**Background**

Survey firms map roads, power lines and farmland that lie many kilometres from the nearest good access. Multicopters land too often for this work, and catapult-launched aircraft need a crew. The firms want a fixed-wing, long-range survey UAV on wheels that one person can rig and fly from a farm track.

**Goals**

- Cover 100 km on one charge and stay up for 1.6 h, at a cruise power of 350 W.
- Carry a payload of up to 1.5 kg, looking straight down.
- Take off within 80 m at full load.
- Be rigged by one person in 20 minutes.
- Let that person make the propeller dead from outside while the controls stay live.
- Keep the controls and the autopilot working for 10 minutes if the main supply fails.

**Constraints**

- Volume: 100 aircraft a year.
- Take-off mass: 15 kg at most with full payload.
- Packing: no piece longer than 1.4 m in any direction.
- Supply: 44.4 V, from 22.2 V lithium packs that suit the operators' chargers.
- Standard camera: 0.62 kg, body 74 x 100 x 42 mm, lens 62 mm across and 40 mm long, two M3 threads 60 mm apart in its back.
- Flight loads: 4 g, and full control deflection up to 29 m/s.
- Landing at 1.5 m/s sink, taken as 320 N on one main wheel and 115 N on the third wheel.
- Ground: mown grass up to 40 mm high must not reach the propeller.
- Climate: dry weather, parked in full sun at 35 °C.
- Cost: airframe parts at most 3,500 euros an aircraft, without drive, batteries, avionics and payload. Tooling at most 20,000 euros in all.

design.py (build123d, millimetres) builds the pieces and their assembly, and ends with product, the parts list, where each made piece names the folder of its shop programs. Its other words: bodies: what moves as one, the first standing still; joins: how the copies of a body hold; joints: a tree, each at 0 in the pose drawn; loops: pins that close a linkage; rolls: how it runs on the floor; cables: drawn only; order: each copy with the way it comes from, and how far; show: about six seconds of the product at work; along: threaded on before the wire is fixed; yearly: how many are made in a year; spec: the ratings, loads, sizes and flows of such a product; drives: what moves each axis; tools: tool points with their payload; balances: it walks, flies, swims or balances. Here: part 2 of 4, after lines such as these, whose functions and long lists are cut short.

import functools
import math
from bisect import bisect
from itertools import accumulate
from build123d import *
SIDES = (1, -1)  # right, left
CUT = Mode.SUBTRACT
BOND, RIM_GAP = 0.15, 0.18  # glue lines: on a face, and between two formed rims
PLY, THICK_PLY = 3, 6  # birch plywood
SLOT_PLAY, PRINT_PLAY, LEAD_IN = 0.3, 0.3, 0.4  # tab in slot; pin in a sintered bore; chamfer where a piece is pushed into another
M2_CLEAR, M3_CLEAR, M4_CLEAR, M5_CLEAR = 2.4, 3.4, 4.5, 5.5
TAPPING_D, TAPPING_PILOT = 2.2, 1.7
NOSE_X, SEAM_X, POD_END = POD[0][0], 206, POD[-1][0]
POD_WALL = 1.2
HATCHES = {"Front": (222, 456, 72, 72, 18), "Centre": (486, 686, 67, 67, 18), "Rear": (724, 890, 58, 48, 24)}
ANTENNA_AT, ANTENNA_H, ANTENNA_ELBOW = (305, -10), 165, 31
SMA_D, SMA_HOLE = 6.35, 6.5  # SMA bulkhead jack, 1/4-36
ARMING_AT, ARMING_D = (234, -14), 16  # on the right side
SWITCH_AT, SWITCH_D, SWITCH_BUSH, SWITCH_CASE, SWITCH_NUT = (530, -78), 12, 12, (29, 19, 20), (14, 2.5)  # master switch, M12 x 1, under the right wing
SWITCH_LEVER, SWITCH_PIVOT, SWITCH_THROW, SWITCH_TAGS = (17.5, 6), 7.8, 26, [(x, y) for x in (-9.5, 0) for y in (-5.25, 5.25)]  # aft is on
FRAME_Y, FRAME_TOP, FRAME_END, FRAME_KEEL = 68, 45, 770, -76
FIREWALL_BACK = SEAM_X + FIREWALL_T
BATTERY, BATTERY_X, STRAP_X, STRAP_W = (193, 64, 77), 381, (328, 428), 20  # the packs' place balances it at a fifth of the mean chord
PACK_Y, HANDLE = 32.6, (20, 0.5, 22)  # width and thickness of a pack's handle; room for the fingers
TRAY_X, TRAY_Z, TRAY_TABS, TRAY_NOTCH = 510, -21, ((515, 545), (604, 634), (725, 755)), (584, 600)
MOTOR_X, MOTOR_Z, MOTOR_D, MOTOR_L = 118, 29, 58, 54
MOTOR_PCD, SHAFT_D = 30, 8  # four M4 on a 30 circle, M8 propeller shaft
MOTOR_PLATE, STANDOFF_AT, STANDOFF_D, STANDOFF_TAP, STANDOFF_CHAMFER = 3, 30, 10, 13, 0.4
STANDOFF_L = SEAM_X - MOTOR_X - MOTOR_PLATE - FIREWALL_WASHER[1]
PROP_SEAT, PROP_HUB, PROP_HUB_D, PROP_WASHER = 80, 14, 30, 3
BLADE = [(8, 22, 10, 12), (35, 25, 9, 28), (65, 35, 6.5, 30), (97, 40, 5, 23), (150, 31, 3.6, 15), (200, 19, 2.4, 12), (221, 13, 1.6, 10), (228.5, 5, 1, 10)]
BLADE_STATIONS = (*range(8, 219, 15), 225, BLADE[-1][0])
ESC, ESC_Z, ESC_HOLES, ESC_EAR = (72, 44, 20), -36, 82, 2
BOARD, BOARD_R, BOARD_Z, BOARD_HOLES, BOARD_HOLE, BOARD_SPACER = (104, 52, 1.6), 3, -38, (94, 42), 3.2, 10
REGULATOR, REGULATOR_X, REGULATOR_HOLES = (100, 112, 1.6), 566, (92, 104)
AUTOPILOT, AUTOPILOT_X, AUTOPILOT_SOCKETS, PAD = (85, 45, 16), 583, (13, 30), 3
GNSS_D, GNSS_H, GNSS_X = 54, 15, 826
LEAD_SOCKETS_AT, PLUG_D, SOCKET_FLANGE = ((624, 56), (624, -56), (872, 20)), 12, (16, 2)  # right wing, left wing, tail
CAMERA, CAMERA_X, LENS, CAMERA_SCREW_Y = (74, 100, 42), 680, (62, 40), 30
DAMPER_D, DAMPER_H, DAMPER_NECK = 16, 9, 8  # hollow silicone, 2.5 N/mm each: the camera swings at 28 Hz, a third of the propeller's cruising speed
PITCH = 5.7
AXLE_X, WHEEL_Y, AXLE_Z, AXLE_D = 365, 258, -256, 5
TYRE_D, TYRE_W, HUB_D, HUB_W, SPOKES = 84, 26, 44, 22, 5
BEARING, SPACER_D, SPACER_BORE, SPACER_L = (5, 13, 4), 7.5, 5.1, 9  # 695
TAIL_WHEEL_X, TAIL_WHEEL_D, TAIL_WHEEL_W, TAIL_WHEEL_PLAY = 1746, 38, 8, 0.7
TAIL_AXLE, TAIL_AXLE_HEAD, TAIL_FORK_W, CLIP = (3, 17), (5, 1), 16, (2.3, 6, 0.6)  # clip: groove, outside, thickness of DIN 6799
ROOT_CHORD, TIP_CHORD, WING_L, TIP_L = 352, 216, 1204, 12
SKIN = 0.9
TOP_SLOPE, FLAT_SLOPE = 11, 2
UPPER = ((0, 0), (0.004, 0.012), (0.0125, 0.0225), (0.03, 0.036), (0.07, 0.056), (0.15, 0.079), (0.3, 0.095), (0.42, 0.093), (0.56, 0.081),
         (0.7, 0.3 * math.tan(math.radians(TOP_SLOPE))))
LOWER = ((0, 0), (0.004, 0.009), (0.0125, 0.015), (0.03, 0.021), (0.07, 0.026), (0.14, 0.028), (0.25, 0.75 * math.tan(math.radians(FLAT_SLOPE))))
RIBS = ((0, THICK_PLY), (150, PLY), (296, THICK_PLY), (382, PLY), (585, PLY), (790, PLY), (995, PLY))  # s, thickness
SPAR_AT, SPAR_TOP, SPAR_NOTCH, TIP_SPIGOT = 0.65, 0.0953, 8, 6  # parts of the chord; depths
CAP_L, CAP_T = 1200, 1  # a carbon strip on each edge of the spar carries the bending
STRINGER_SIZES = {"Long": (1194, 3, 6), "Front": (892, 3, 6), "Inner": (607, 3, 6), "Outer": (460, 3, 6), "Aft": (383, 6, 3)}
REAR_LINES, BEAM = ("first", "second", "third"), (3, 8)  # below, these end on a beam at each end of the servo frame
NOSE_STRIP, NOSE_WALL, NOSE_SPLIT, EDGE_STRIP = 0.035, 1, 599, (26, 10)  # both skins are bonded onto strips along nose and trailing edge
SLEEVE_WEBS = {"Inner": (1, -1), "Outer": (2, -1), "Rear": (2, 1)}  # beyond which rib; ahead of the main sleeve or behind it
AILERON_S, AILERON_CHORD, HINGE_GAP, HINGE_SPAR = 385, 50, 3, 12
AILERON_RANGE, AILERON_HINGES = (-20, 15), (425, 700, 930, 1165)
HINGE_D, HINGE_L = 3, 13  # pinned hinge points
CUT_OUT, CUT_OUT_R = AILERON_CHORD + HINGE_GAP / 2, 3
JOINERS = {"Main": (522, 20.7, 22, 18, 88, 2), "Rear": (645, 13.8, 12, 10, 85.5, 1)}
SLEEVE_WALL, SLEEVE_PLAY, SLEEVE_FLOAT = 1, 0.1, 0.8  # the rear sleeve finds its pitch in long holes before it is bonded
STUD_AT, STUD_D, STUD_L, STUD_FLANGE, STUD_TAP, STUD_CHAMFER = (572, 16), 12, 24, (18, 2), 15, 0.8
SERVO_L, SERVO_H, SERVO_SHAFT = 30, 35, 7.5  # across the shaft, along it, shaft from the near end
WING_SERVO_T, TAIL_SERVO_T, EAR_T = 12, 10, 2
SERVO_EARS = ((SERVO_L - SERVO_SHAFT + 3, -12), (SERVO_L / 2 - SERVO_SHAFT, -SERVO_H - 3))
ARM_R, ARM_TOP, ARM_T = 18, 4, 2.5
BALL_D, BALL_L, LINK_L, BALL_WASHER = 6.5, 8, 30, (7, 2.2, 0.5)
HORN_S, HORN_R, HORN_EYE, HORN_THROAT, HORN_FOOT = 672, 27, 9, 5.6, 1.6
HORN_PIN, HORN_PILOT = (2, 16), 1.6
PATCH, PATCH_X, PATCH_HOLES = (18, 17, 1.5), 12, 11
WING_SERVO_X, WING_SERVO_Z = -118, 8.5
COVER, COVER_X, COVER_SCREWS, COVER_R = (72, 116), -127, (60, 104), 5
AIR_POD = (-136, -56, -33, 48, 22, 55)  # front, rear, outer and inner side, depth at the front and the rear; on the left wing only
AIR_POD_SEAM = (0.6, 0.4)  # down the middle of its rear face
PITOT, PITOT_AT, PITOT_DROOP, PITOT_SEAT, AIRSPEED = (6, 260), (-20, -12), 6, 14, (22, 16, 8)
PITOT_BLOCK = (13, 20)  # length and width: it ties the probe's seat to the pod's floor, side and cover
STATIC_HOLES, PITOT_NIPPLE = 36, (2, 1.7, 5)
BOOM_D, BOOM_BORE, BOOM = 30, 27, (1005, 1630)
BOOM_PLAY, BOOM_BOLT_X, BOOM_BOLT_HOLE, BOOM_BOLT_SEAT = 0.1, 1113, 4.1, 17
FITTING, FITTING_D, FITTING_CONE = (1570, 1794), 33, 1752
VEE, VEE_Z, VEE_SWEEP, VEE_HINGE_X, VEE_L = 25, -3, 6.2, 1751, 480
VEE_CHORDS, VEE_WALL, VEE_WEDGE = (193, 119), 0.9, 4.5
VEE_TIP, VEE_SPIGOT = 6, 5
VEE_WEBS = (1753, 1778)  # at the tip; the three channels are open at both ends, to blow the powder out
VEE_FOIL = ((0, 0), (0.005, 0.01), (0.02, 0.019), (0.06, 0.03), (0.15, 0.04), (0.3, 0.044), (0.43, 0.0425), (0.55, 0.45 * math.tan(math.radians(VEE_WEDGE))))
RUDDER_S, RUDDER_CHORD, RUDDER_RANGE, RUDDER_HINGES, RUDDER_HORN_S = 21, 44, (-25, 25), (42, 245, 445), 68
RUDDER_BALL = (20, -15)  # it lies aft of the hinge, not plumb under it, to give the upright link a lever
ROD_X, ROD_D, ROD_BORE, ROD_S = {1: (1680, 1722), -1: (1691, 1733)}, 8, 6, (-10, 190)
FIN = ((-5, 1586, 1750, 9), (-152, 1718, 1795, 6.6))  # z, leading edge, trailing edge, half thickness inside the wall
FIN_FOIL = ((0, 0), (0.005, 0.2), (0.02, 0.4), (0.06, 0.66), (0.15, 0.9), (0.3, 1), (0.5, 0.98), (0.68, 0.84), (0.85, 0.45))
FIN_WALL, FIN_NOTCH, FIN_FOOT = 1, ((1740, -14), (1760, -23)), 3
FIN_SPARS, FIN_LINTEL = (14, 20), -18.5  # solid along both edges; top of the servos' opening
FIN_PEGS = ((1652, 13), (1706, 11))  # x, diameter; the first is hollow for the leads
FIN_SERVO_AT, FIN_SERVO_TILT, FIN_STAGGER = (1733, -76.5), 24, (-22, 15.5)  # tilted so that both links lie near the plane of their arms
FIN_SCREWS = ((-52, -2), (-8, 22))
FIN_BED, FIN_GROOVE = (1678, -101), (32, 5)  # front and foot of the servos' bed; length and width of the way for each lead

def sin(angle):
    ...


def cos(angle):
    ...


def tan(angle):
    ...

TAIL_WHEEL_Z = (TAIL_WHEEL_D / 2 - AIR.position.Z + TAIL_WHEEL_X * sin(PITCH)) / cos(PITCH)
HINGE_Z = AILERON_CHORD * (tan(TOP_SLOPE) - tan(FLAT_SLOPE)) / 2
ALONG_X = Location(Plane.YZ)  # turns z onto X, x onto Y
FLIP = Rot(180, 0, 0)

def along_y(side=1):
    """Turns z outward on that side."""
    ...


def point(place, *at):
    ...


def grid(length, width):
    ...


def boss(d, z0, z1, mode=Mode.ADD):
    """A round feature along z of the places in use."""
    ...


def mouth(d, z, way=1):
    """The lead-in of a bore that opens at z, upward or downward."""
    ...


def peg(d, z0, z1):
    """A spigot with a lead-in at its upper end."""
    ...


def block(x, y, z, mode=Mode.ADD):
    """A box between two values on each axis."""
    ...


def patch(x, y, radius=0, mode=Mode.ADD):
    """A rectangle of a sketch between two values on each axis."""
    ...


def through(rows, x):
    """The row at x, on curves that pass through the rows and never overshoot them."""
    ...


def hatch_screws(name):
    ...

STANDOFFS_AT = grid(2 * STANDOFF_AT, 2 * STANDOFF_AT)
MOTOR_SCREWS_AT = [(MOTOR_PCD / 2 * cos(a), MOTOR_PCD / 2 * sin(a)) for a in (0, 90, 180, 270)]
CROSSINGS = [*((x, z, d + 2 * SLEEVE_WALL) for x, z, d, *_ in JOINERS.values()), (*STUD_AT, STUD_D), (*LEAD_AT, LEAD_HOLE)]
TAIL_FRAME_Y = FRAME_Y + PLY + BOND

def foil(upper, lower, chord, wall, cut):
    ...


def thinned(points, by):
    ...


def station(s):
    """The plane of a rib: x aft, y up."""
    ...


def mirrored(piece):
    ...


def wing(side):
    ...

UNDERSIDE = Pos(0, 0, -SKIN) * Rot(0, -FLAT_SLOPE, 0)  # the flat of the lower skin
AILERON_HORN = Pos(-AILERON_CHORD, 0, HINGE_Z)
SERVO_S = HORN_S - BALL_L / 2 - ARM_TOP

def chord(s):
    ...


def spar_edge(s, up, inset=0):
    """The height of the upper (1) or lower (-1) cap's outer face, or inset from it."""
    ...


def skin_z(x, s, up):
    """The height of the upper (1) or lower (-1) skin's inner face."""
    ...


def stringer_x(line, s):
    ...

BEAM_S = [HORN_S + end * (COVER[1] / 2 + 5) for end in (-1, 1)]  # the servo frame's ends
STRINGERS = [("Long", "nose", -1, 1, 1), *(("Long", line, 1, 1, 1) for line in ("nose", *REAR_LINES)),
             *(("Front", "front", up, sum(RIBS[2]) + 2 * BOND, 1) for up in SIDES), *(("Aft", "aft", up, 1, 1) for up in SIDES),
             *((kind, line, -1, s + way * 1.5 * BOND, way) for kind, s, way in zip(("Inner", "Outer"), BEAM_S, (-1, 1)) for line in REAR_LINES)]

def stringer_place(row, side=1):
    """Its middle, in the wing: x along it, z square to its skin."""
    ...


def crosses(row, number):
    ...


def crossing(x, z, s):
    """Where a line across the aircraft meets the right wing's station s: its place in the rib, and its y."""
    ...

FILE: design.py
def rib_outline(number, s, thick):
    """Of a rib, or of the doubler beside it: notched for spar, nose strip and stringers, and bored for what passes it."""
    c, middle, far = chord(s + thick), s + thick / 2, s + thick
    spar_x, spar_w = -SPAR_AT * chord(middle), THICK_PLY + 0.2 + thick * 0.07
    cut = EDGE_STRIP[0] + BOND if s < AILERON_S else CUT_OUT + HINGE_SPAR + BOND
    with BuildSketch() as nose:
        patch((-2 * c, (NOSE_STRIP - 1) * c + BOND), (-50, 50))
        add(Face(foil(UPPER, LOWER, c, -NOSE_WALL - 2 * BOND, cut)), mode=CUT)
    with BuildSketch() as outline:
        add(Face(foil(UPPER, LOWER, c, -BOND, cut)))
        add(nose.sketch, mode=CUT)
        for z in ((-20, SPAR_TOP * c - SPAR_NOTCH), (spar_edge(far, 1, CAP_T + BOND), 50)):  # for the spar, and its upper cap
            patch((spar_x - spar_w / 2, spar_x + spar_w / 2), z, mode=CUT)
        for row in STRINGERS:
            if crosses(row, number):
                (_, wide, high), up, at = STRINGER_SIZES[row[0]], row[2], Plane(stringer_place(row))
                centre = at.origin + at.x_dir * ((middle - at.origin.Y) / at.x_dir.Y)
                with Locations(Pos(centre.X, centre.Z) * Rot(0, 0, -math.degrees(math.atan2(at.z_dir.X, at.z_dir.Z)))):
                    half = (wide + 0.2 + thick * abs(at.x_dir.X)) / 2
                    patch((-half, half), (-up * (high / 2 + BOND), up * high), mode=CUT)
        for k, (x, z, d) in enumerate(CROSSINGS):
            if number == 1 or k < len(JOINERS) and number - 1 <= list(JOINERS.values())[k][-1]:
                with Locations(crossing(x, z, middle)[0]):
                    bore = d + 0.2 + thick * 0.04
                    SlotOverall(bore + SLEEVE_FLOAT, bore, mode=CUT) if x == JOINERS["Rear"][0] else Circle(bore / 2, mode=CUT)
        if number > 1:
            with Locations(lead_hole(s)):
                Circle(0.03 * c, mode=CUT)
    return outline.sketch


def lead_hole(s):
    """In a rib, between the first two stringers behind the spar."""
    return (stringer_x("first", s) + stringer_x("second", s)) / 2, 0.035 * chord(s)


def rib(number):
    s, thick = RIBS[number - 1]
    with BuildPart() as plate:
        extrude(rib_outline(number, s, thick), amount=thick)
    return plate.part


DOUBLERS = {"Root": (1, sum(RIBS[0]) + BOND), "Sleeve": (3, RIBS[2][0] - THICK_PLY - BOND)}  # rib, s


def doubler(name):
    """A second ring round the main sleeve, which butts on the spar."""
    number, s = DOUBLERS[name]
    with BuildPart() as plate:
        with BuildSketch():
            add(rib_outline(number, s, THICK_PLY))
            patch((-SPAR_AT * chord(s) - THICK_PLY / 2 - BOND, 0), (-50, 50), mode=CUT)
        extrude(amount=THICK_PLY)
    return plate.part


def make_root_doubler():
    return doubler("Root")


def make_sleeve_doubler():
    return doubler("Sleeve")


def sleeve_web_at(name):
    """Its ends' stations, and its middle plane across the aircraft."""
    number, way = SLEEVE_WEBS[name]
    span = (DOUBLERS["Root"][1] + THICK_PLY, RIBS[1][0]) if number == 1 else (sum(RIBS[1]), DOUBLERS["Sleeve"][1])
    x, _, d = CROSSINGS[0]
    return span, x + way * ((d + PLY) / 2 + BOND)


def sleeve_web(name):
    """It joins the main sleeve to both skins; drawn in the aircraft's y and z."""
    span, x = sleeve_web_at(name)
    corners = []
    start, end = span[0] + 1.5 * BOND, span[1] - 1.5 * BOND
    for s, up in ((start, -1), (end, -1), *((end + (start - end) * k / 4, 1) for k in range(5))):
        faces = [crossing(x + way * PLY / 2, CROSSINGS[0][1], s)[0][0] for way in SIDES]
        z = up * (min(up * skin_z(at, s, up) for at in faces) - BOND / 2)
        corner = point(wing(1), sum(faces) / 2, s, z)
        corners.append((corner.Y, corner.Z))
    with BuildPart() as web:
        with BuildSketch():
            Polygon(*corners, align=None)
        extrude(amount=PLY)
    return web.part


def make_inner_web():
    return sleeve_web("Inner")


def make_outer_web():
    return sleeve_web("Outer")


def make_rear_web():
    return sleeve_web("Rear")


def stringer(kind):
    with BuildPart() as strip:
        Box(*STRINGER_SIZES[kind])
    return strip.part


def make_long_stringer():
    return stringer("Long")


def make_front_stringer():
    return stringer("Front")


def make_inner_stringer():
    return stringer("Inner")


def make_outer_stringer():
    return stringer("Outer")


def make_aft_stringer():
    return stringer("Aft")


def nose_strip(span):
    """A channel on the ribs' noses: it sets both skins flush, and laps their joint."""
    def body(wall, ends):
        return Solid.make_loft([station(s) * foil(UPPER, LOWER, chord(s), wall, CUT_OUT) for s in ends], ruled=True)

    edge = (NOSE_STRIP - 1) * ROOT_CHORD
    with BuildPart() as strip:
        add(body(-BOND, span))
        add(body(-BOND - NOSE_WALL, (span[0] - 1, span[1] + 1)), mode=CUT)
        split(bisect_by=Plane((edge, 0, 0), z_dir=(-WING_L, (NOSE_STRIP - 1) * TIP_CHORD - edge, 0)))
    return strip.part


def make_right_inner_nose():
    return nose_strip((0, NOSE_SPLIT))


def make_right_outer_nose():
    return nose_strip((NOSE_SPLIT + BOND, SPAR_END - BOND))


def make_left_inner_nose():
    return mirrored(make_right_inner_nose())


def make_left_outer_nose():
    return mirrored(make_right_outer_nose())


def make_rib_1():
    return rib(1)


def make_rib_2():
    return rib(2)


def make_rib_3():
    return rib(3)


def make_rib_4():
    return rib(4)


def make_rib_5():
    return rib(5)


def make_rib_6():
    return rib(6)


def make_rib_7():
    return rib(7)


SPAR_SWEEP = math.degrees(math.atan(SPAR_AT * (ROOT_CHORD - TIP_CHORD) / WING_L))
SPAR_END = WING_L - TIP_SPIGOT


def make_main_spar():
    """The web between the carbon caps, notched along its top edge for the ribs."""
    run = 1 / cos(SPAR_SWEEP)
    top, bottom = (functools.partial(spar_edge, up=up, inset=CAP_T + BOND) for up in SIDES)
    with BuildPart() as spar:
        with BuildSketch():
            ends = (0.3, SPAR_END - 0.3)
            Polygon(*[(s * run, bottom(s)) for s in ends], *[(s * run, top(s)) for s in ends[::-1]], align=None)
            for s, thick in RIBS:
                patch((s * run - 0.35, (s + thick) * run + 0.35), (SPAR_TOP * chord(s + thick) - SPAR_NOTCH, 50), mode=CUT)
            for s in (640, 735, 845, 940, 1050, 1140):
                with Locations((s, (top(s) + bottom(s)) / 2)):
                    SlotOverall(65, 12, rotation=-0.2, mode=CUT)
        extrude(amount=THICK_PLY)
    return spar.part


def wedge(front, rear, wall):
    """The section of a strip in the wing's straight rear part."""
    return [(-front, -front * tan(FLAT_SLOPE) - wall), (-rear, -rear * tan(FLAT_SLOPE) - wall), (-rear, rear * tan(TOP_SLOPE) + wall), (-front, front * tan(TOP_SLOPE) + wall)]


HINGE_SPAR_SECTION, HINGE_SPAR_S = wedge(CUT_OUT + HINGE_SPAR, CUT_OUT, -BOND), (AILERON_S, SPAR_END)
AILERON_SECTION, AILERON_SPAN = wedge(AILERON_CHORD - HINGE_GAP / 2, 0, SKIN), (AILERON_S + 2, WING_L + TIP_L - 2)
RUDDER_FRONT = VEE_WALL + (RUDDER_CHORD - HINGE_GAP / 2) * tan(VEE_WEDGE)
RUDDER_SECTION = [(HINGE_GAP / 2, -RUDDER_FRONT), (RUDDER_CHORD, -VEE_WALL), (RUDDER_CHORD, VEE_WALL), (HINGE_GAP / 2, RUDDER_FRONT)]
# the middle of a horn's backing plate, from the hinge
AILERON_PATCH = Pos(PATCH_X, 0, (AILERON_CHORD - PATCH_X) * tan(TOP_SLOPE) + SKIN - HINGE_Z) * Rot(0, TOP_SLOPE, 0)
RUDDER_PATCH = Pos(PATCH_X, 0, (RUDDER_CHORD - PATCH_X) * tan(VEE_WEDGE) + VEE_WALL) * Rot(0, VEE_WEDGE, 0)
PATCH_SCREWS = [Pos(0, side * PATCH_HOLES / 2) for side in SIDES]
HINGE_HOLE = (HINGE_D + 0.1, HINGE_L + 1)  # diameter; depth from the hinge's axis


EDGE_SECTION, EDGE_SPAN = wedge(*EDGE_STRIP, -BOND), (0, AILERON_S)


def make_edge_strip():
    with BuildPart() as strip:
        with BuildSketch(station(0)):
            Polygon(*EDGE_SECTION, align=None)
        extrude(amount=-AILERON_S)
    return strip.part


def make_right_hinge_spar():
    with BuildPart() as spar:
        with BuildSketch(station(HINGE_SPAR_S[0])):
            Polygon(*HINGE_SPAR_SECTION, align=None)
        extrude(amount=HINGE_SPAR_S[0] - HINGE_SPAR_S[1])
        with Locations(*[Pos(-AILERON_CHORD, s, HINGE_Z) * ALONG_X for s in AILERON_HINGES]):
            boss(HINGE_HOLE[0], -2 * HINGE_L, 0, CUT)
    return spar.part


def make_left_hinge_spar():
    return mirrored(make_right_hinge_spar())


def make_right_aileron():
    with BuildPart() as aileron:
        with BuildSketch(station(AILERON_SPAN[0])):
            Polygon(*AILERON_SECTION, align=None)
        extrude(amount=AILERON_SPAN[0] - AILERON_SPAN[1])
        with Locations(*[Pos(-AILERON_CHORD, s, HINGE_Z) * ALONG_X for s in AILERON_HINGES]):
            boss(HINGE_HOLE[0], 0, HINGE_HOLE[1], CUT)
        with Locations(*[Pos(0, HORN_S) * AILERON_HORN * AILERON_PATCH * screw for screw in PATCH_SCREWS]):
            boss(M2_CLEAR, -20, 1, CUT)
    return aileron.part


def make_left_aileron():
    return mirrored(make_right_aileron())


def make_right_wing_tip():
    sections = []
    for turn in (0, 20, 40, 60, 78):
        full, c = cos(turn), TIP_CHORD - TIP_L * (1 - cos(turn))
        lift = Pos(0, HINGE_Z * (1 - full))
        sections.append(station(WING_L + max(TIP_L * sin(turn), BOND)) * (lift * foil(thinned(UPPER, full), thinned(LOWER, full), c, SKIN, CUT_OUT)))
    with BuildPart() as tip:
        add(Solid.make_loft(sections))
        extrude(station(WING_L + BOND) * Face(foil(UPPER, LOWER, TIP_CHORD, -BOND, CUT_OUT)), amount=TIP_SPIGOT + BOND, dir=(0, -1, 0))
        with BuildSketch(station(SPAR_END)):
            for x, z, length, height in ((-170, 6, 50, 13), (-105, 6, 50, 12)):
                with Locations((x, z)):
                    SlotOverall(length, height)
        extrude(amount=-TIP_SPIGOT - 4, mode=CUT)
    return tip.part


def make_left_wing_tip():
    return mirrored(make_right_wing_tip())


def make_wing_stud():
    with BuildPart() as stud:
        boss(STUD_D, 0, STUD_L)
        chamfer(stud.edges().sort_by(Axis.Z)[0], STUD_CHAMFER)
        boss(STUD_FLANGE[0], STUD_L, STUD_L + STUD_FLANGE[1])
        boss(5, 0, STUD_TAP, CUT)  # M5
        boss(4.2, 0, STUD_TAP + 4, CUT)
    return stud.part


def servo_pocket(thick):
    """The case lies on its floor and the ears on its rim; it runs on past the arm."""
    block((-SERVO_SHAFT - PRINT_PLAY, SERVO_L - SERVO_SHAFT + PRINT_PLAY), (-thick / 2, thick / 2), (-SERVO_H - PRINT_PLAY, ARM_TOP + 1), CUT)


def wing_servo(side):
    """On the underside, from the middle of the bay: the shaft points to the tip."""
    return Location(Plane((WING_SERVO_X - COVER_X, side * (SERVO_S - HORN_S), WING_SERVO_Z), x_dir=(-1, 0, 0), z_dir=(0, side, 0)))


def wing_servo_ears(side):
    """Under each ear, z down."""
    return [Pos(point(wing_servo(side), x, 0, z)) * Pos(0, 0, -EAR_T / 2) * Rot(180, 0, 0) for x, z in SERVO_EARS]


FRAME_SEAT = SKIN + BOND


def make_right_servo_frame():
    x, s = WING_SERVO_X - COVER_X, SERVO_S - HORN_S
    bay, roof = ((x - SERVO_L, x + 12), (s - SERVO_H - 8, s + 13)), WING_SERVO_Z + WING_SERVO_T / 2 + 0.5
    with BuildPart() as frame:
        with BuildSketch(Plane.XY.offset(FRAME_SEAT)):
            RectangleRounded(COVER[0] + 10, COVER[1] + 10, COVER_R + 5)
            patch((-20, 20), (20, 44), 6, CUT)
        extrude(amount=1.2)
        for end, way in zip(BEAM_S, SIDES):  # from spar to hinge spar
            block((-ROOT_CHORD / 4, ROOT_CHORD / 4), (end - HORN_S, end - HORN_S + way * BEAM[0]), (FRAME_SEAT, FRAME_SEAT + BEAM[1]))
        with GridLocations(COVER[0] + 10 - BEAM[0], 0, 2, 1):  # rails take over from the stringers
            block((-BEAM[0] / 2, BEAM[0] / 2), [end - HORN_S for end in BEAM_S], (FRAME_SEAT, FRAME_SEAT + BEAM[1]))
        in_bay = (UNDERSIDE * Pos(COVER_X, HORN_S)).inverse()
        for face in (Pos(-SPAR_AT * ROOT_CHORD, 0) * Rot(0, 0, -SPAR_SWEEP) * Pos(THICK_PLY / 2 + BOND, 0) * ALONG_X, Pos(-CUT_OUT - HINGE_SPAR - BOND, 0) * ALONG_X * FLIP):
            split(bisect_by=Plane(in_bay * face))
        block(*((a - 1.2, b + 1.2) for a, b in bay), (FRAME_SEAT, roof + 1.2))
        block(*bay, (0, WING_SERVO_Z + EAR_T / 2), CUT)
        with Locations(wing_servo(1)):
            servo_pocket(WING_SERVO_T)
        with Locations(*grid(*COVER_SCREWS)):
            boss(6, FRAME_SEAT, 8)
            boss(TAPPING_PILOT, 0, 8, CUT)
        with Locations(*wing_servo_ears(1)):
            boss(TAPPING_PILOT, -EAR_T - 8, 0, CUT)
        with Locations(Pos(x + 2, bay[1][0], WING_SERVO_Z) * along_y()):
            boss(9, -3, 9, CUT)  # lead
    return frame.part


def make_left_servo_frame():
    return mirrored(make_right_servo_frame())


COVER_FACE = FRAME_SEAT - 1.3


def servo_cover():
    with BuildPart() as cover:
        with BuildSketch(Plane.XY.offset(COVER_FACE)):
            RectangleRounded(COVER[0] - 0.8, COVER[1] - 0.8, COVER_R)
            with GridLocations(*COVER_SCREWS, 2, 2):
                Circle(M2_CLEAR / 2, mode=CUT)
        extrude(amount=FRAME_SEAT - COVER_FACE)
    return cover.part


def make_servo_cover():
    with BuildPart() as cover:
        add(servo_cover())
        with BuildSketch():
            with Locations((WING_SERVO_X - COVER_X, SERVO_S - HORN_S + ARM_TOP - ARM_T / 2)):
                SlotOverall(28, 5)
        extrude(amount=2, both=True, mode=CUT)
    return cover.part


POD_FLOOR = math.degrees(math.atan((AIR_POD[5] - AIR_POD[4]) / (AIR_POD[1] - AIR_POD[0])))
AIRSPEED_AT = Pos(AIR_POD[0] - COVER_X, PITOT_AT[0], -AIR_POD[4]) * Rot(0, POD_FLOOR, 0) * Pos(56, 0, 1.2)
PITOT_IN_POD = Pos(AIR_POD[0] - COVER_X, *PITOT_AT) * ALONG_X * Rot(-PITOT_DROOP, 0, 0)  # into the airflow at cruise


def make_air_data_pod():
    """The left servo cover, deepened over the link to hold the pitot-static tube and its sensor."""
    front, rear, (outer, inner, shallow, deep) = AIR_POD[0] - COVER_X, AIR_POD[1] - COVER_X, AIR_POD[2:]
    with BuildPart() as pod:
        with BuildSketch(station(inner)):
            Polygon((front, COVER_FACE), (front, -shallow), (rear, -deep), (rear, COVER_FACE), align=None)
        extrude(amount=inner - outer)
        fillet(pod.edges().filter_by(lambda e: e.center().Z < -1), 5)
        with BuildPart(mode=Mode.PRIVATE) as corner:
            add(pod.part)
            block((front, front + PITOT_BLOCK[0]), (outer, outer + PITOT_BLOCK[1]), (-deep, 0), Mode.INTERSECT)
        offset(amount=-1.2, openings=pod.faces().sort_by(Axis.Z)[-1])
        add(corner.part)
        add(servo_cover())
        block((front + 6, COVER[0] / 2 - 4), (outer + 6, inner - 6), (COVER_FACE, 2), CUT)
        block((0, rear + 1), (-10.5, 10.5), (-31, 2), CUT)  # link and horn
        middle, (wide, sunk) = (outer + inner) / 2, AIR_POD_SEAM
        block((rear - sunk, rear), (middle - wide / 2, middle + wide / 2), (-deep, 0), CUT)
        with Locations(PITOT_IN_POD):
            boss(PITOT[0] + 4, 0.6, PITOT_SEAT)
            boss(PITOT[0] + PRINT_PLAY, -1, PITOT_SEAT, CUT)
    return pod.part


def make_horn_plate():
    with BuildPart() as plate:
        with BuildSketch():
            RectangleRounded(*PATCH[:2], 2)
            with Locations(*PATCH_SCREWS):
                Circle(M2_CLEAR / 2, mode=CUT)
        extrude(amount=PATCH[2])
    return plate.part


HORN_SEAT = HORN_PIN[1] - PATCH[1] / 2  # of the pin's head, from the ball


def horn(top, under, screw_length, ball, stem, room):
    """About the hinge: a foot on the surface's underside, bosses for the backing plate's screws, and a fork that holds the ball's pin at both ends."""
    half, gap, screws = PATCH[1] / 2, (BALL_L + PRINT_PLAY) / 2, [top * screw for screw in PATCH_SCREWS]
    with BuildPart() as part:
        with Locations(under):
            block((-PATCH[0] / 2, PATCH[0] / 2), (-half, half), (-HORN_FOOT, 0))
        with Locations(*screws):
            boss(5.4, PATCH[2] - screw_length - 0.5, 0)
        add(stem)
        with Locations(ball):
            boss(HORN_EYE, -half, half)
            block((-HORN_THROAT, HORN_EYE), room, (-gap, gap), CUT)
            boss(4.6, HORN_SEAT, half + 2, CUT)
            boss(HORN_PIN[0] + 0.2, 0, half, CUT)
            boss(HORN_PILOT, -half - 2, 0, CUT)
        with Locations(*screws):
            boss(TAPPING_PILOT, -screw_length - 1, 0, CUT)
        split(bisect_by=Plane(under), keep=Keep.BOTTOM)
    return part.part


AILERON_BALL_AT = Pos(0, 0, -HORN_R) * along_y() * Rot(0, 0, 90)  # from the hinge at the horn; z along the ball's pin, x out of the fork
AILERON_SCREW, RUDDER_SCREW = 19, 13


def make_aileron_horn():
    under = Pos(PATCH_X, 0, -(AILERON_CHORD - PATCH_X) * tan(FLAT_SLOPE) - SKIN - HINGE_Z) * Rot(0, -FLAT_SLOPE, 0)
    with BuildPart() as stem:
        with BuildSketch(Plane.XZ):
            outline = [*(point(under, side * PATCH[0] / 2, 0, -HORN_FOOT) for side in SIDES), *(point(AILERON_BALL_AT, 0, side * HORN_EYE / 2, 0) for side in SIDES)]
            Polygon(*[(p.X, p.Z) for p in outline], align=None)
        extrude(amount=PATCH[1] / 2, both=True)
    return horn(AILERON_PATCH, under, AILERON_SCREW, AILERON_BALL_AT, stem.part, (-PATCH[1], PATCH[1]))


def rudder_ball_at(side):
    """The pin stands square to the link, in the plane of link and hinge: so the ball swivels least."""
    k, ball = 2 + SIDES.index(side), Vector(RUDDER_BALL[0], 0, RUDDER_BALL[1])
    link, out = ((HORNS[k].inverse() * ARM_BALLS[k]).position - ball).normalized(), Vector(0, side, 0)
    return Location(Plane(ball, x_dir=link, z_dir=out - link * out.dot(link)))


def ruddervator_horn(side):
    under, ball, half = Pos(PATCH_X, 0, -RUDDER_PATCH.position.Z) * Rot(0, -VEE_WEDGE, 0), rudder_ball_at(side), PATCH[1] / 2
    corners = [*(point(under, PATCH[0] / 2 - x, y, -HORN_FOOT / 2) for x in (1, 9) for y in (1 - half, half - 1)),
               *(point(ball, x, y, z) for x in (0, -HORN_THROAT - 2.5) for y in (-2.5, 2.5) for z in (0.2 - half, half - 0.2))]
    with BuildPart() as stem:
        ConvexPolyhedron(corners)
    return horn(RUDDER_PATCH, under, RUDDER_SCREW, ball, stem.part, (side * HORN_THROAT * 1.1, -side * PATCH[1]))


def make_right_ruddervator_horn():
    return ruddervator_horn(1)


def make_left_ruddervator_horn():
    return ruddervator_horn(-1)


# ---------------------------------------------------------------- tail

def panel(side):
    """y runs along the panel to the right."""
    return Pos(0, 0, VEE_Z) * Rot(side * VEE, 0, 0)


def rudder_hinge(side):
    """From the panel; y runs along the hinge."""
    return Pos(VEE_HINGE_X, 0, 0) * Rot(0, 0, -side * VEE_SWEEP)


def panel_edges(s):
    """Chord inside the wall, and x of the trailing edge."""
    return VEE_CHORDS[0] + (VEE_CHORDS[1] - VEE_CHORDS[0]) * s / VEE_L - VEE_WALL, VEE_HINGE_X + s * tan(VEE_SWEEP) + RUDDER_CHORD / cos(VEE_SWEEP)


def panel_section(s, wall, cut, full=1):
    (c, trailing), points = panel_edges(s), thinned(VEE_FOIL, full)
    return station(s) * (Pos(trailing, 0) * foil(points, points, c - 2 * VEE_TIP * (1 - full), wall, (RUDDER_CHORD + cut) / cos(VEE_SWEEP)))


PANEL_END, PANEL_ROOT, PANEL_BACK = VEE_L - VEE_TIP, 22, HINGE_GAP / 2 + 1.5


def tail_panel(side):
    """Hollow, with a sleeve for each rod and a web from it to the tip; the rods of the two panels pass each other in the fitting."""
    front, rear = ROD_X[side]
    with BuildPart() as room:
        add(Solid.make_loft([panel_section(s, 0, PANEL_BACK) for s in (PANEL_ROOT, VEE_L)], ruled=True))
        for x, tip in zip(ROD_X[side], VEE_WEBS):
            with Locations(Pos(x, 0) * along_y()):
                boss(ROD_D + 2.2, 0, ROD_S[1] + 2, CUT)
            line = [(x, 0), (x, ROD_S[1] + 2), (tip, PANEL_END - VEE_SPIGOT - 1)]
            with BuildSketch():
                Polygon(*[(a + 0.5, s) for a, s in line], *[(a - 0.5, s) for a, s in line[::-1]], align=None)
            extrude(amount=12, both=True, mode=CUT)
        with Locations(*[rudder_hinge(1) * Pos(0, s) * ALONG_X for s in RUDDER_HINGES]):
            boss(HINGE_D + 3, -HINGE_L - 2.5, 0, CUT)
    with BuildPart() as shell:
        add(Solid.make_loft([panel_section(s, VEE_WALL, HINGE_GAP / 2) for s in (8, PANEL_END)], ruled=True))
        add(room.part, mode=CUT)
        with Locations(panel(1).inverse() * ALONG_X):
            boss(FITTING_D + 2 * BOND, *FITTING, CUT)
        for x in ROD_X[side]:
            with Locations(Pos(x, 0) * along_y()):
                boss(ROD_D + PRINT_PLAY, 0, ROD_S[1] + 0.5, CUT)
        with BuildSketch(station(0)):  # a mouth for each channel
            for x, high in (((1626, front - 7), 10), ((front + 7, rear - 7), 9), ((rear + 6.5, VEE_HINGE_X - 2), 6)):
                patch(x, (-high / 2, high / 2), 2.5)
        extrude(amount=-PANEL_ROOT - 1, mode=CUT)
        with Locations(*[rudder_hinge(1) * Pos(0, s) * ALONG_X for s in RUDDER_HINGES]):
            boss(HINGE_D + PRINT_PLAY, -HINGE_HOLE[1], 0, CUT)
    return shell.part


def make_tail_tip():
    """Rounded; it plugs a panel once the powder is out. Turned over, it fits the left one."""
    with BuildPart() as tip:
        add(Solid.make_loft([panel_section(PANEL_END + max(VEE_TIP * sin(turn), BOND), VEE_WALL, HINGE_GAP / 2, cos(turn)) for turn in (0, 20, 40, 60, 78)]))
        extrude(Face(panel_section(PANEL_END + BOND, -BOND, PANEL_BACK + BOND)), amount=VEE_SPIGOT, dir=(-sin(VEE_SWEEP), -cos(VEE_SWEEP), 0))
    return tip.part


def make_right_tail_panel():
    return tail_panel(1)


def make_left_tail_panel():
    return mirrored(tail_panel(-1))


RUDDER_SPAN = (RUDDER_S / cos(VEE_SWEEP), VEE_L / cos(VEE_SWEEP))


def make_right_ruddervator():
    with BuildPart() as rudder:
        with BuildSketch(station(0)):
            Polygon(*RUDDER_SECTION, align=None)
        extrude(amount=-VEE_L - 20)
        for s, keep in zip(RUDDER_SPAN, (Keep.TOP, Keep.BOTTOM)):
            split(bisect_by=Plane((0, s, 0), z_dir=(-sin(VEE_SWEEP), cos(VEE_SWEEP), 0)), keep=keep)
        with Locations(*[Pos(0, s) * ALONG_X for s in RUDDER_HINGES]):
            boss(HINGE_HOLE[0], 0, HINGE_HOLE[1], CUT)
        with Locations(*[Pos(0, RUDDER_HORN_S) * RUDDER_PATCH * screw for screw in PATCH_SCREWS]):
            boss(M2_CLEAR, -20, 1, CUT)
    return rudder.part


def make_left_ruddervator():
    return mirrored(make_right_ruddervator())


def make_tail_fitting():
    lead_x, lead_d = FIN_PEGS[0]
    with BuildPart() as fitting:
        for x, z, wide, high in ((FITTING_CONE, 0, FITTING_D, FITTING_D), (1772, 1.5, 30, 21), (FITTING[1], 4, 22, 4)):
            with BuildSketch(Plane.YZ.offset(x)):
                with Locations((0, z)):
                    Ellipse(wide / 2, high / 2) if wide > high else Circle(wide / 2)
        loft()
        with Locations(ALONG_X):
            boss(FITTING_D, FITTING[0], FITTING_CONE)
            boss(BOOM_D + PRINT_PLAY, FITTING[0], BOOM[1], CUT)
            boss(BOOM_BORE, BOOM[1], lead_x + 16, CUT)  # room for the leads
        chamfer(fitting.edges().filter_by(GeomType.CIRCLE).group_by(Axis.X)[0], 0.3)
        for side in SIDES:
            with Locations(*[panel(side) * Pos(x, 0) * along_y(side) for x in ROD_X[side]]):
                boss(ROD_D + PRINT_PLAY, ROD_S[0], FITTING_D, CUT)
        for x, d in FIN_PEGS:
            with Locations((x, 0)):
                boss(d + PRINT_PLAY, -FITTING_D, -8, CUT)
    return fitting.part


FIN_BAY = Pos(FIN_SERVO_AT[0], 0, FIN_SERVO_AT[1]) * Rot(0, FIN_SERVO_TILT, 0)  # x along the servos' shafts
FIN_SOLE = Pos(TAIL_WHEEL_X, 0, TAIL_WHEEL_Z) * Rot(0, -PITCH, 0)  # level with the ground
FIN_POST_Y = 3.5


def tail_servo(side):
    """From the bay: the left servo hangs below its shaft, the right one stands above and ahead of it."""
    along, across = FIN_STAGGER if side > 0 else (0, 0)
    return Location(Plane((along, 0, across), x_dir=(0, 0, side), z_dir=(1, 0, 0)))


def tail_servo_ears(side):
    """On each ear, z to the right."""
    return [Pos(point(tail_servo(side), x, 0, z)) * along_y() * Pos(0, 0, EAR_T / 2) for x, z in SERVO_EARS]

@functools.cache
def fin_body(wall, cut):
    sections = []
    for z, leading, trailing, half in FIN:
        points = thinned(FIN_FOIL, half / (trailing - leading))
        sections.append(Pos(trailing, 0, z) * foil(points, points, trailing - leading, wall, cut))
    return Solid.make_loft(sections, ruled=True)


def fin_window(grow):
    """The opening for both servos in the fin's right side."""
    along, across = FIN_STAGGER
    with BuildSketch(Plane.XZ) as window:
        patch((-SERVO_H - 24 - grow, 7 + grow), (-13 - grow, across + 11 + grow), 3)
        patch((-SERVO_H - 8 - grow, 7 + grow), (SERVO_SHAFT - SERVO_L - 7 - grow, 0), 3)
        patch((along - SERVO_H - 8 - grow, along + 7 + grow), (5 - grow, across + SERVO_L - SERVO_SHAFT + 7 + grow), 3)
    return Solid.extrude(FIN_BAY * window.sketch.face(), (0, 15, 0)).split(Plane.XY.offset(FIN_LINTEL + grow), Keep.BOTTOM)


def arm_slot(side):
    with Locations(FIN_BAY * tail_servo(side)):
        block((-9.5, 9.5), (0, -15), (ARM_TOP - ARM_T - 1, ARM_TOP + 1), CUT)


def make_fin():
    root, foot = FIN
    with BuildPart() as bed:  # solid from the left skin up to the ears, it takes the servos' torque to both spars
        block((FIN_BED[0], foot[2]), (-15, -EAR_T / 2), (FIN_BED[1], 0))
        with Locations(*[FIN_BAY * tail_servo(side) for side in SIDES]):
            servo_pocket(TAIL_SERVO_T)
            block((-SERVO_SHAFT - PRINT_PLAY, 0), (-FIN_GROOVE[1] / 2, FIN_GROOVE[1] / 2), (-SERVO_H - FIN_GROOVE[0], 0), CUT)
    with BuildPart() as room:
        add(fin_body(0, 8))
        for edge, spar, inward in zip((1, 2), FIN_SPARS, SIDES):
            split(bisect_by=Plane((root[edge] + inward * spar, 0, root[0]), z_dir=Vector(root[0] - foot[0], 0, foot[edge] - root[edge]) * inward))
        block((1500, 1850), (-20, 20), (-FITTING_D / 2 - 1.2, 0), CUT)
        block((FIN_NOTCH[0][0] - 4, 1850), (-20, 20), (FIN_NOTCH[1][1] - 2, 0), CUT)
        with Locations(FIN_SOLE):
            block((-80, 80), (-20, 20), (-30, 5), CUT)
            with Locations(along_y()):
                boss(TAIL_WHEEL_D + 5, -20, 20, CUT)
        add(bed.part, mode=CUT)
        with Locations(*[FIN_BAY * Pos(x, 0, z) * along_y() for x, z in FIN_SCREWS]):
            boss(6, -15, FIN_POST_Y, CUT)
    with BuildPart() as fin:
        add(fin_body(FIN_WALL, 0))
        with Locations(ALONG_X):
            boss(FITTING_D + 2 * BOND, *FITTING, CUT)
        with BuildSketch(Plane.XZ):
            Polygon(*FIN_NOTCH, (FIN_NOTCH[1][0], 0), (FIN_NOTCH[0][0], 0), align=None)
        extrude(amount=20, both=True, mode=CUT)
        split(bisect_by=Plane(FIN_SOLE).offset(-FIN_FOOT))
        add(room.part, mode=CUT)
        add(fin_window(0).split(station(FIN_POST_Y), Keep.BOTTOM), mode=CUT)
        arm_slot(-1)
        for x, d in FIN_PEGS:
            with Locations((x, 0)):
                peg(d, -FITTING_D / 2 - 1, -11)
        with Locations((FIN_PEGS[0][0], 0)):
            boss(FIN_PEGS[0][1] - 3, -22, 0, CUT)
        with Locations(FIN_SOLE * along_y()):
            boss(TAIL_AXLE[0] + 5, -TAIL_FORK_W / 2, TAIL_FORK_W / 2)
            boss(TAIL_WHEEL_D + 2, -TAIL_WHEEL_W / 2 - TAIL_WHEEL_PLAY, TAIL_WHEEL_W / 2 + TAIL_WHEEL_PLAY, CUT)
            boss(TAIL_AXLE[0] + PRINT_PLAY, -10, 10, CUT)
            boss(TAIL_AXLE_HEAD[0] + PRINT_PLAY, -10, TAIL_AXLE_HEAD[1] - TAIL_FORK_W / 2, CUT)
        for side in SIDES:
            with Locations(*[FIN_BAY * ear for ear in tail_servo_ears(side)]):
                boss(TAPPING_PILOT, -7.1, 0, CUT)
        with Locations(*[FIN_BAY * Pos(x, 0, z) * along_y() for x, z in FIN_SCREWS]):
            boss(TAPPING_PILOT, -4, 10, CUT)
    return fin.part


def make_fin_cover():
    with BuildPart() as cover:
        add(fin_body(FIN_WALL, 0))
        add(fin_body(0, 8), mode=CUT)
        add(fin_window(-0.4), mode=Mode.INTERSECT)
        with Locations(*[FIN_BAY * Pos(x, 0, z) * along_y() for x, z in FIN_SCREWS]):
            boss(7.4, FIN_POST_Y, 8.4)
            boss(4.8, FIN_POST_Y + 2, 12, CUT)
            boss(M2_CLEAR, 0, 12, CUT)
        arm_slot(1)
    return cover.part


# ---------------------------------------------------------------- bought parts

def screw(d, length, head, height, domed=False):
    with BuildPart() as part:
        boss(head, 0, height)
        top = part.edges().sort_by(Axis.Z)[-1]
        fillet(top, 0.8 * height) if domed else chamfer(top, d / 10)
        boss(d, -length, 0)
        with BuildSketch(Plane.XY.offset(height)):
            RegularPolygon(d / 3, 6, major_radius=False)
        extrude(amount=-height * 0.55, mode=CUT)
    return part.part


def cap_screw(d, length):  # ISO 4762
    return screw(d, length, {2: 3.8, 3: 5.5, 4: 7, 5: 8.5}[d], d)


def button_screw(length):  # ISO 7380 M3
    return screw(3, length, 5.7, 1.65, domed=True)


def tapping_screw(length):
    with BuildPart() as part:
        boss(4.2, 0, 1.8)
        fillet(part.edges().sort_by(Axis.Z)[-1], 0.8)
        boss(TAPPING_D, -length, 0)
        chamfer(part.edges().sort_by(Axis.Z)[0], 0.8)
        with PolarLocations(0, 2, angular_range=180):
            block((-1, 1), (-0.25, 0.25), (0.9, 1.8), CUT)
    return part.part


def tube(outside, bore, z0, z1, floor=0):
    with BuildPart() as part:
        boss(outside, z0, z1)
        boss(bore, z0, z1 - floor, CUT)
    return part.part


def spar_tube(outside, bore, z0, z1):
    with BuildPart() as part:
        add(tube(outside, bore, z0, z1))
        chamfer(part.edges().filter_by(GeomType.CIRCLE).group_by(SortBy.RADIUS)[-1], LEAD_IN)
    return part.part


def hex_nut(d, flats, height):
    with BuildPart() as nut:
        with BuildSketch():
            RegularPolygon(flats / 2, 6, major_radius=False)
            Circle(d / 2, mode=CUT)
        extrude(amount=height)
    return nut.part


def lock_nut(d):
    flats, height, whole = {3: (5.5, 2.4, 4), 4: (7, 3.2, 5), 5: (8, 4.7, 6.2), 8: (13, 6.8, 9.2)}[d]
    with BuildPart() as nut:
        add(hex_nut(d, flats, height))
        add(tube(flats * 0.93, d, 0, whole))
    return nut.part


def make_boom():
    with BuildPart() as boom:
        add(spar_tube(BOOM_D, BOOM_BORE, *BOOM))
        with Locations(Pos(0, 0, BOOM_BOLT_X) * along_y()):
            boss(BOOM_BOLT_HOLE, -BOOM_D, BOOM_D, CUT)
    return boom.part


def make_tee_nut():
    with BuildPart() as nut:
        boss(17, 0, 1.2)
        boss(6.5, -6.8, 0)
        boss(5, -6.8, 1.2, CUT)
    return nut.part


def make_thumb_screw():
    with BuildPart() as part:
        boss(20, 7.5, 11.5)
        chamfer(part.edges().filter_by(GeomType.CIRCLE), 0.5)
        with PolarLocations(10, 24):
            Box(0.8, 0.8, 30, rotation=(0, 0, 45), mode=CUT)
        boss(10, 0, 7.5)
        boss(5, -16, 0)
    return part.part


def make_motor_stator():
    with BuildPart() as stator:
        boss(46, 0, 7)
        boss(22, 0, 40)  # bearing tube
        with PolarLocations(17.5, 12):
            block((-7, 7), (-2.6, 2.6), (11, 41))  # wound teeth
        boss(SHAFT_D + 0.1, 0, 41, CUT)
        with Locations(*MOTOR_SCREWS_AT):
            boss(4, 0, 7, CUT)
    return stator.part


def make_motor_rotor():
    with BuildPart() as rotor:
        boss(MOTOR_D, 8, MOTOR_L)
        chamfer(rotor.edges().sort_by(Axis.Z)[-1], 4)
        boss(50.4, 8, MOTOR_L - 6, CUT)
        with PolarLocations(19, 6):
            boss(10, MOTOR_L - 7, MOTOR_L, CUT)
        boss(16, MOTOR_L, PROP_SEAT)
        boss(24, PROP_SEAT - 5, PROP_SEAT)  # knurled driver
        boss(SHAFT_D, 1, PROP_SEAT + 28)
        boss(12, 40.1, MOTOR_L)
    return rotor.part


def blade_section(radius, width, thick, angle):
    outline = Edge.make_spline([(width / 2 * cos(a), thick / 2 * sin(a)) for a in range(0, 360, 45)], periodic=True, parameters=list(range(9)))
    return Plane.YZ.offset(radius) * (Rot(0, 0, angle) * Wire([outline]))


def make_propeller():
    with BuildPart() as blade:
        add(Solid.make_loft([blade_section(*through(BLADE, radius)) for radius in BLADE_STATIONS]))
    with BuildPart() as propeller:
        boss(PROP_HUB_D, -PROP_HUB / 2, PROP_HUB / 2)
        with PolarLocations(0, 2):
            add(blade.part)
        boss(SHAFT_D, -PROP_HUB, PROP_HUB, CUT)
        for end in SIDES:
            boss(PROP_HUB_D, end * PROP_HUB / 2, end * PROP_HUB, CUT)
    return propeller.part


def case(size, radius=3):
    """A unit in a plain housing, standing on z = 0."""
    with BuildPart() as unit:
        with BuildSketch():
            RectangleRounded(*size[:2], radius)
        extrude(amount=size[2])
    return unit.part


def make_speed_controller():
    with BuildPart() as unit:
        add(case(ESC))
        add(case((ESC_HOLES + 8, 10, ESC_EAR)))
        with GridLocations(6, 0, 10, 1):
            block((-1.5, 1.5), (-30, 30), (ESC[2] - 6, ESC[2]), CUT)  # fins
        with GridLocations(ESC_HOLES, 0, 2, 1):
            boss(M3_CLEAR, 0, ESC_EAR, CUT)
    return unit.part


def make_autopilot():
    with BuildPart() as unit:
        add(case(AUTOPILOT, 4))
        with GridLocations(*AUTOPILOT_SOCKETS, 6, 2):
            block((-5, 5), (-2.2, 2.2), (AUTOPILOT[2] - 4, AUTOPILOT[2]), CUT)  # keyed sockets
    return unit.part


def make_satellite_receiver():
    with BuildPart() as unit:
        boss(GNSS_D, 0, GNSS_H)
        fillet(unit.edges().sort_by(Axis.Z)[-1], 5)
    return unit.part


def make_camera():
    with BuildPart() as camera:
        with Locations((0, 0, -CAMERA[2])):
            add(case(CAMERA, 5))
            boss(LENS[0], -LENS[1], 0)
            boss(LENS[0] - 14, -LENS[1], 2 - LENS[1], CUT)
        with GridLocations(0, 2 * CAMERA_SCREW_Y, 1, 2):
            boss(3, -8.5, 0, CUT)
    return camera.part


def make_damper():
    """A hollow, rounded drum whose two heads are pulled through their plates."""
    with BuildPart() as damper:
        boss(DAMPER_D, -DAMPER_H, 0)
        fillet(damper.edges(), 2.5)
        for end in (Location(), Pos(0, 0, -DAMPER_H) * FLIP):
            with Locations(end):
                boss(DAMPER_NECK, 0, PLY)
                with Locations((0, 0, PLY + 1)):
                    Cone(DAMPER_NECK / 2 + 1.5, DAMPER_NECK / 2 - 0.5, 2)
        boss(DAMPER_D - 4, 1.5 - DAMPER_H, -1.5, CUT)
        boss(DAMPER_NECK - 4, -2 * DAMPER_H, DAMPER_H, CUT)
    return damper.part


def make_pack_handle():
    """Webbing, taped down both flanks of a pack."""
    (wide, thick, room), half = HANDLE, BATTERY[1] / 2
    with BuildPart() as handle:
        with BuildSketch(Plane.YZ):
            patch((-half - thick, half + thick), (-20, BATTERY[2] + room + thick), 14 + thick)
            patch((-half, half), (-20, BATTERY[2] + room), 14, CUT)
            patch((-2 * half, 2 * half), (-30, 5), mode=CUT)
        extrude(amount=wide / 2, both=True)
    return handle.part


def strap(half, high, wide):
    """Round a battery and the tray under it."""
    with BuildPart() as loop:
        with BuildSketch(Plane.YZ):
            patch((-half - 1, half + 1), (-PLY - 1, high + 1), 1.5)
            patch((-half, half), (-PLY, high), mode=CUT)
        extrude(amount=wide / 2, both=True)
    return loop.part


def make_spar_cap():
    with BuildPart() as cap:
        Box(CAP_L, CAP_T, THICK_PLY)
    return cap.part


def make_antenna_jack():
    with BuildPart() as jack:
        boss(SMA_D, -POD_WALL, 11)
        boss(9, -POD_WALL - 2, -POD_WALL)
        boss(5, -POD_WALL - 6, -POD_WALL)
    return jack.part


def make_antenna_nut():
    with BuildPart() as nut:
        boss(12, 0, 0.6)
        with BuildSketch():
            RegularPolygon(4, 6, major_radius=False)
        extrude(amount=2.6)
        boss(SMA_D, 0, 3, CUT)
    return nut.part


def make_antenna():
    with BuildPart() as antenna:
        boss(10, 5, ANTENNA_ELBOW - 10)
        boss(11, ANTENNA_ELBOW - 12, ANTENNA_ELBOW)
        boss(SMA_D, 5, 11.5, CUT)
        with Locations(Pos(0, 0, ANTENNA_ELBOW) * Rot(0, 0, -1.5) * Rot(-93, 0, 0)):  # the whip stands upright on its knuckle
            boss(12, -6, 82)
            with Locations((0, 0, 82)):
                Cone(6, 3, 42, align=(Align.CENTER, Align.CENTER, Align.MIN))
            boss(6, 124, ANTENNA_H)
    return antenna.part


def make_arming_socket():
    with BuildPart() as socket:
        boss(ARMING_D, -11, 0)
        boss(ARMING_D + 5, 0, 1.5)
        with GridLocations(7, 0, 2, 1):
            boss(4, -8, 2, CUT)
    return socket.part


def make_arming_plug():
    with BuildPart() as plug:
        with Locations((0, 0, 1.5)):
            add(case((15, 7, 12)))
        with GridLocations(7, 0, 2, 1):
            boss(4, -7, 2)
    return plug.part


def make_switch_case():
    """With its bush, and the backing nut that sets it off the curved shell."""
    back = POD_WALL + 0.3 + SWITCH_NUT[1]
    with BuildPart() as body:
        with Locations((0, 0, -back)):
            block(*((-size / 2, size / 2) for size in SWITCH_CASE[:2]), (-SWITCH_CASE[2], 0))
            boss(SWITCH_D, 0, SWITCH_BUSH)
            add(hex_nut(SWITCH_D, *SWITCH_NUT))
            with Locations(*SWITCH_TAGS):
                block((-0.4, 0.4), (-3.15, 3.15), (-SWITCH_CASE[2] - 8, -SWITCH_CASE[2]))
        with Locations(SWITCH_HINGE):
            boss(0.72 * SWITCH_D + 0.1, -0.4 * SWITCH_D, SWITCH_BUSH, CUT)
    return body.part


SWITCH_HINGE = Pos(0, 0, SWITCH_PIVOT - POD_WALL - 0.3 - SWITCH_NUT[1])


def make_switch_lever():
    reach = SWITCH_BUSH - SWITCH_PIVOT + SWITCH_LEVER[0] - SWITCH_LEVER[1] / 2
    with BuildPart() as lever:
        Sphere(0.36 * SWITCH_D)
        Cone(2, SWITCH_LEVER[1] / 2 - 0.1, reach, align=(Align.CENTER, Align.CENTER, Align.MIN))
        with Locations((0, 0, reach)):
            Sphere(SWITCH_LEVER[1] / 2)
    return lever.part


def make_lead_socket():
    with BuildPart() as socket:
        boss(PLUG_D, -24, 0)
        boss(SOCKET_FLANGE[0], -SOCKET_FLANGE[1], 0)
        boss(8, -10, 0, CUT)
        block((0, 5), (-1, 1), (-10, 0), CUT)  # keyway
    return socket.part


def make_lead_plug():
    with BuildPart() as plug:
        boss(PLUG_D, 0, 14)
        boss(8, -9, 0)
        chamfer(plug.edges().sort_by(Axis.Z)[0], 0.8)
        block((0, 4.8), (-0.9, 0.9), (-7, 0))  # key
    return plug.part


def make_pitot_tube():
    """Two tubes in one: the tip feeds one nipple, and a ring of static holes the other."""
    d, (nipple, apart, reach), tip = PITOT[0], PITOT_NIPPLE, PITOT_SEAT - PITOT[1]
    with BuildPart() as pitot:
        boss(d, tip, PITOT_SEAT)
        fillet(pitot.edges().sort_by(Axis.Z)[0], 2)
        with GridLocations(2 * apart, 0, 2, 1):
            boss(nipple, PITOT_SEAT, PITOT_SEAT + reach)
            boss(1.2, PITOT_SEAT - 10, PITOT_SEAT + reach, CUT)
        boss(1.2, tip, tip + 10, CUT)
        with Locations(*[Pos(0, 0, tip + STATIC_HOLES) * Rot(0, 0, turn) * ALONG_X for turn in range(0, 360, 90)]):
            boss(0.8, 1.5, d, CUT)
    return pitot.part


def servo_case(thick):
    """The shaft runs along z; the case lies below z = 0, its long end toward +x."""
    with BuildPart() as part:
        block((-SERVO_SHAFT, SERVO_L - SERVO_SHAFT), (-thick / 2, thick / 2), (-SERVO_H, 0))
        fillet(part.edges().filter_by(Axis.Z), 1.5)
        with BuildSketch(Plane.XZ):
            for (x, z), turn in zip(SERVO_EARS, (0, -90)):
                with Locations(Pos(x, z) * Rot(0, 0, turn)):
                    patch((-6, 3), (-3.5, 3.5), 2)
                    Circle(M2_CLEAR / 2, mode=CUT)
        extrude(amount=EAR_T / 2, both=True)
        boss(6.06, -8, 0, CUT)
    return part.part


def make_servo_output():
    with BuildPart() as output:
        with BuildSketch(Plane.XY.offset(ARM_TOP - ARM_T)):
            Circle(4.4)
            Polygon((0, -3.8), (ARM_R, -2.8), (ARM_R, 2.8), (0, 3.8), align=None)
            with Locations((ARM_R, 0)):
                Circle(2.8)
                Circle(1, mode=CUT)  # M2
        extrude(amount=ARM_T)
        boss(6, -7.95, ARM_TOP)  # 25-tooth spline
    return output.part


def make_link_ball():
    with BuildPart() as ball:
        Sphere(BALL_D / 2)
        boss(3.2, -BALL_L / 2, BALL_L / 2)
        boss(2.05, -BALL_L, BALL_L, CUT)
    return ball.part


def make_link_socket():
    with BuildPart() as socket:
        boss(9.5, -1.5, 1.5)
        block((3, 10), (-2.2, 2.2), (-1.5, 1.5))
        with Locations(ALONG_X):
            boss(5.5, 9, LINK_L)
            boss(3, LINK_L / 2, LINK_L, CUT)  # M3
        Sphere(BALL_D / 2 + 0.04, mode=CUT)
    return socket.part


def hinge_half(way):
    """The pin runs along y; the shank points along x, or against it."""
    with BuildPart() as half:
        with Locations(ALONG_X):
            boss(HINGE_D, 0, way * HINGE_L)
        with Locations(along_y()):
            if way < 0:
                boss(2.4, -1.3, 1.3)
                block((-2, 2), (-2, 2), (-0.55, 0.55), CUT)
                boss(1, -1, 1)
            else:
                boss(HINGE_D, -0.5, 0.5)
                for side in SIDES:
                    block((-2, 2), (-2, 2), (side * 0.5, side * 2), CUT)
                boss(1.06, -1, 1, CUT)
    return half.part


def tyre(outside, width, seat):
    with BuildPart() as part:
        with BuildSketch(Plane.XZ):
            patch((seat / 2 - width / 2, outside / 2), (-width / 2, width / 2), width * 0.45)
            patch((-outside, seat / 2), (-width, width), mode=CUT)
        revolve(axis=Axis.Z)
    return part.part


def make_main_hub():
    with BuildPart() as hub:
        boss(HUB_D, -HUB_W / 2, HUB_W / 2)
        for side in SIDES:
            boss(HUB_D - 6, side * 1.5, side * HUB_W, CUT)
        boss(BEARING[1] + 4, -SPACER_L / 2 - BEARING[2], SPACER_L / 2 + BEARING[2])
        with PolarLocations(0, SPOKES):
            block((0, HUB_D / 2 - 2), (-1.5, 1.5), (-8, 8))
        boss(BEARING[1] - 2, -HUB_W, HUB_W, CUT)
        for side in SIDES:
            boss(BEARING[1] - 0.06, side * SPACER_L / 2, side * HUB_W, CUT)
            mouth(BEARING[1] - 0.06, side * (SPACER_L / 2 + BEARING[2]), side)
    return hub.part


def make_tail_hub():
    with BuildPart() as hub:
        boss(TAIL_WHEEL_D - 9, -TAIL_WHEEL_W / 2, TAIL_WHEEL_W / 2)
        for side in SIDES:
            boss(TAIL_WHEEL_D - 14, side * 1.5, side * TAIL_WHEEL_W, CUT)
        boss(8, -TAIL_WHEEL_W / 2 - 0.2, TAIL_WHEEL_W / 2 + 0.2)
        boss(TAIL_AXLE[0] + 0.1, -TAIL_WHEEL_W, TAIL_WHEEL_W, CUT)
    return hub.part


def make_bearing_outer_ring():
    with BuildPart() as ring:
        boss(BEARING[1], 0, BEARING[2])
        boss(7.7, 0, BEARING[2], CUT)
        for z in (0, BEARING[2]):
            boss(BEARING[1] - 2, z - 0.3, z + 0.3, CUT)  # shields
    return ring.part


def make_push_rod(length):
    with BuildPart() as rod:
        boss(3, -length, 0)
    return rod.part


def make_tail_axle():
    with BuildPart() as pin:
        peg(TAIL_AXLE[0], 0, TAIL_AXLE[1])
        boss(TAIL_AXLE_HEAD[0], -TAIL_AXLE_HEAD[1], 0)
        groove = TAIL_FORK_W - TAIL_AXLE_HEAD[1] + PRINT_PLAY
        boss(CLIP[1], groove, groove + CLIP[2] + 0.05, CUT)
        boss(CLIP[0], 0, TAIL_AXLE[1])
    return pin.part


def make_axle_clip():
    with BuildPart() as clip:
        boss(CLIP[1], 0, CLIP[2])
        boss(CLIP[0], 0, CLIP[2], CUT)
        block((0, CLIP[1]), (-1, 1), (0, CLIP[2]), CUT)
    return clip.part


# ---------------------------------------------------------------- places in the aircraft

FORWARD = Location(Plane((0, 0, 0), x_dir=(0, 1, 0), z_dir=(-1, 0, 0)))
MOTOR = Pos(MOTOR_X, 0, MOTOR_Z) * FORWARD
PROPELLER = MOTOR * Pos(0, 0, PROP_SEAT + PROP_HUB / 2)
STANDOFFS = [MOTOR * Pos(x, y, -MOTOR_PLATE - STANDOFF_L) for x, y in STANDOFFS_AT]
CONTROLLER = Pos(SEAM_X, 0, ESC_Z) * FORWARD
CONTROLLER_EARS = [CONTROLLER * Pos(side * ESC_HOLES / 2, 0, ESC_EAR) for side in SIDES]
POWER_BOARD = Pos(FIREWALL_BACK + BOARD_SPACER, 0, BOARD_Z) * ALONG_X
BOARD_CORNERS = [POWER_BOARD * Pos(x, y) for x, y in grid(*BOARD_HOLES)]
REGULATOR_BOARD = Pos(REGULATOR_X, 0, TRAY_Z - PLY - BOARD_SPACER) * FLIP  # under the tray, its parts downward
HATCH_NAMES = (*HATCHES, "Belly")
HATCH_SCREWS = [place for name in HATCH_NAMES for place in hatch_screws(name)]
WHEELS = [Pos(AXLE_X, side * WHEEL_Y, AXLE_Z) * along_y(side) for side in SIDES]
WHEEL_BEARINGS = [wheel * Pos(0, 0, z) for wheel in WHEELS for z in (SPACER_L / 2, -SPACER_L / 2 - BEARING[2])]
TAIL_WHEEL = FIN_SOLE * along_y()
LEAD_PLUGS = [Pos(x, y, TRAY_Z + SOCKET_FLANGE[1]) for x, y in LEAD_SOCKETS_AT]
TAIL_PLUG = LEAD_PLUGS[2]
TAIL_FRAME_AT = Pos(FRAME_END, 0) * Location(station(TAIL_FRAME_Y + PLY))
BAYS = [wing(side) * UNDERSIDE * Pos(COVER_X, side * HORN_S) for side in SIDES]
RUDDERS = [panel(side) * rudder_hinge(side) for side in SIDES]
FIN_POSTS = [FIN_BAY * Pos(x, 0, z) * along_y() for x, z in FIN_SCREWS]
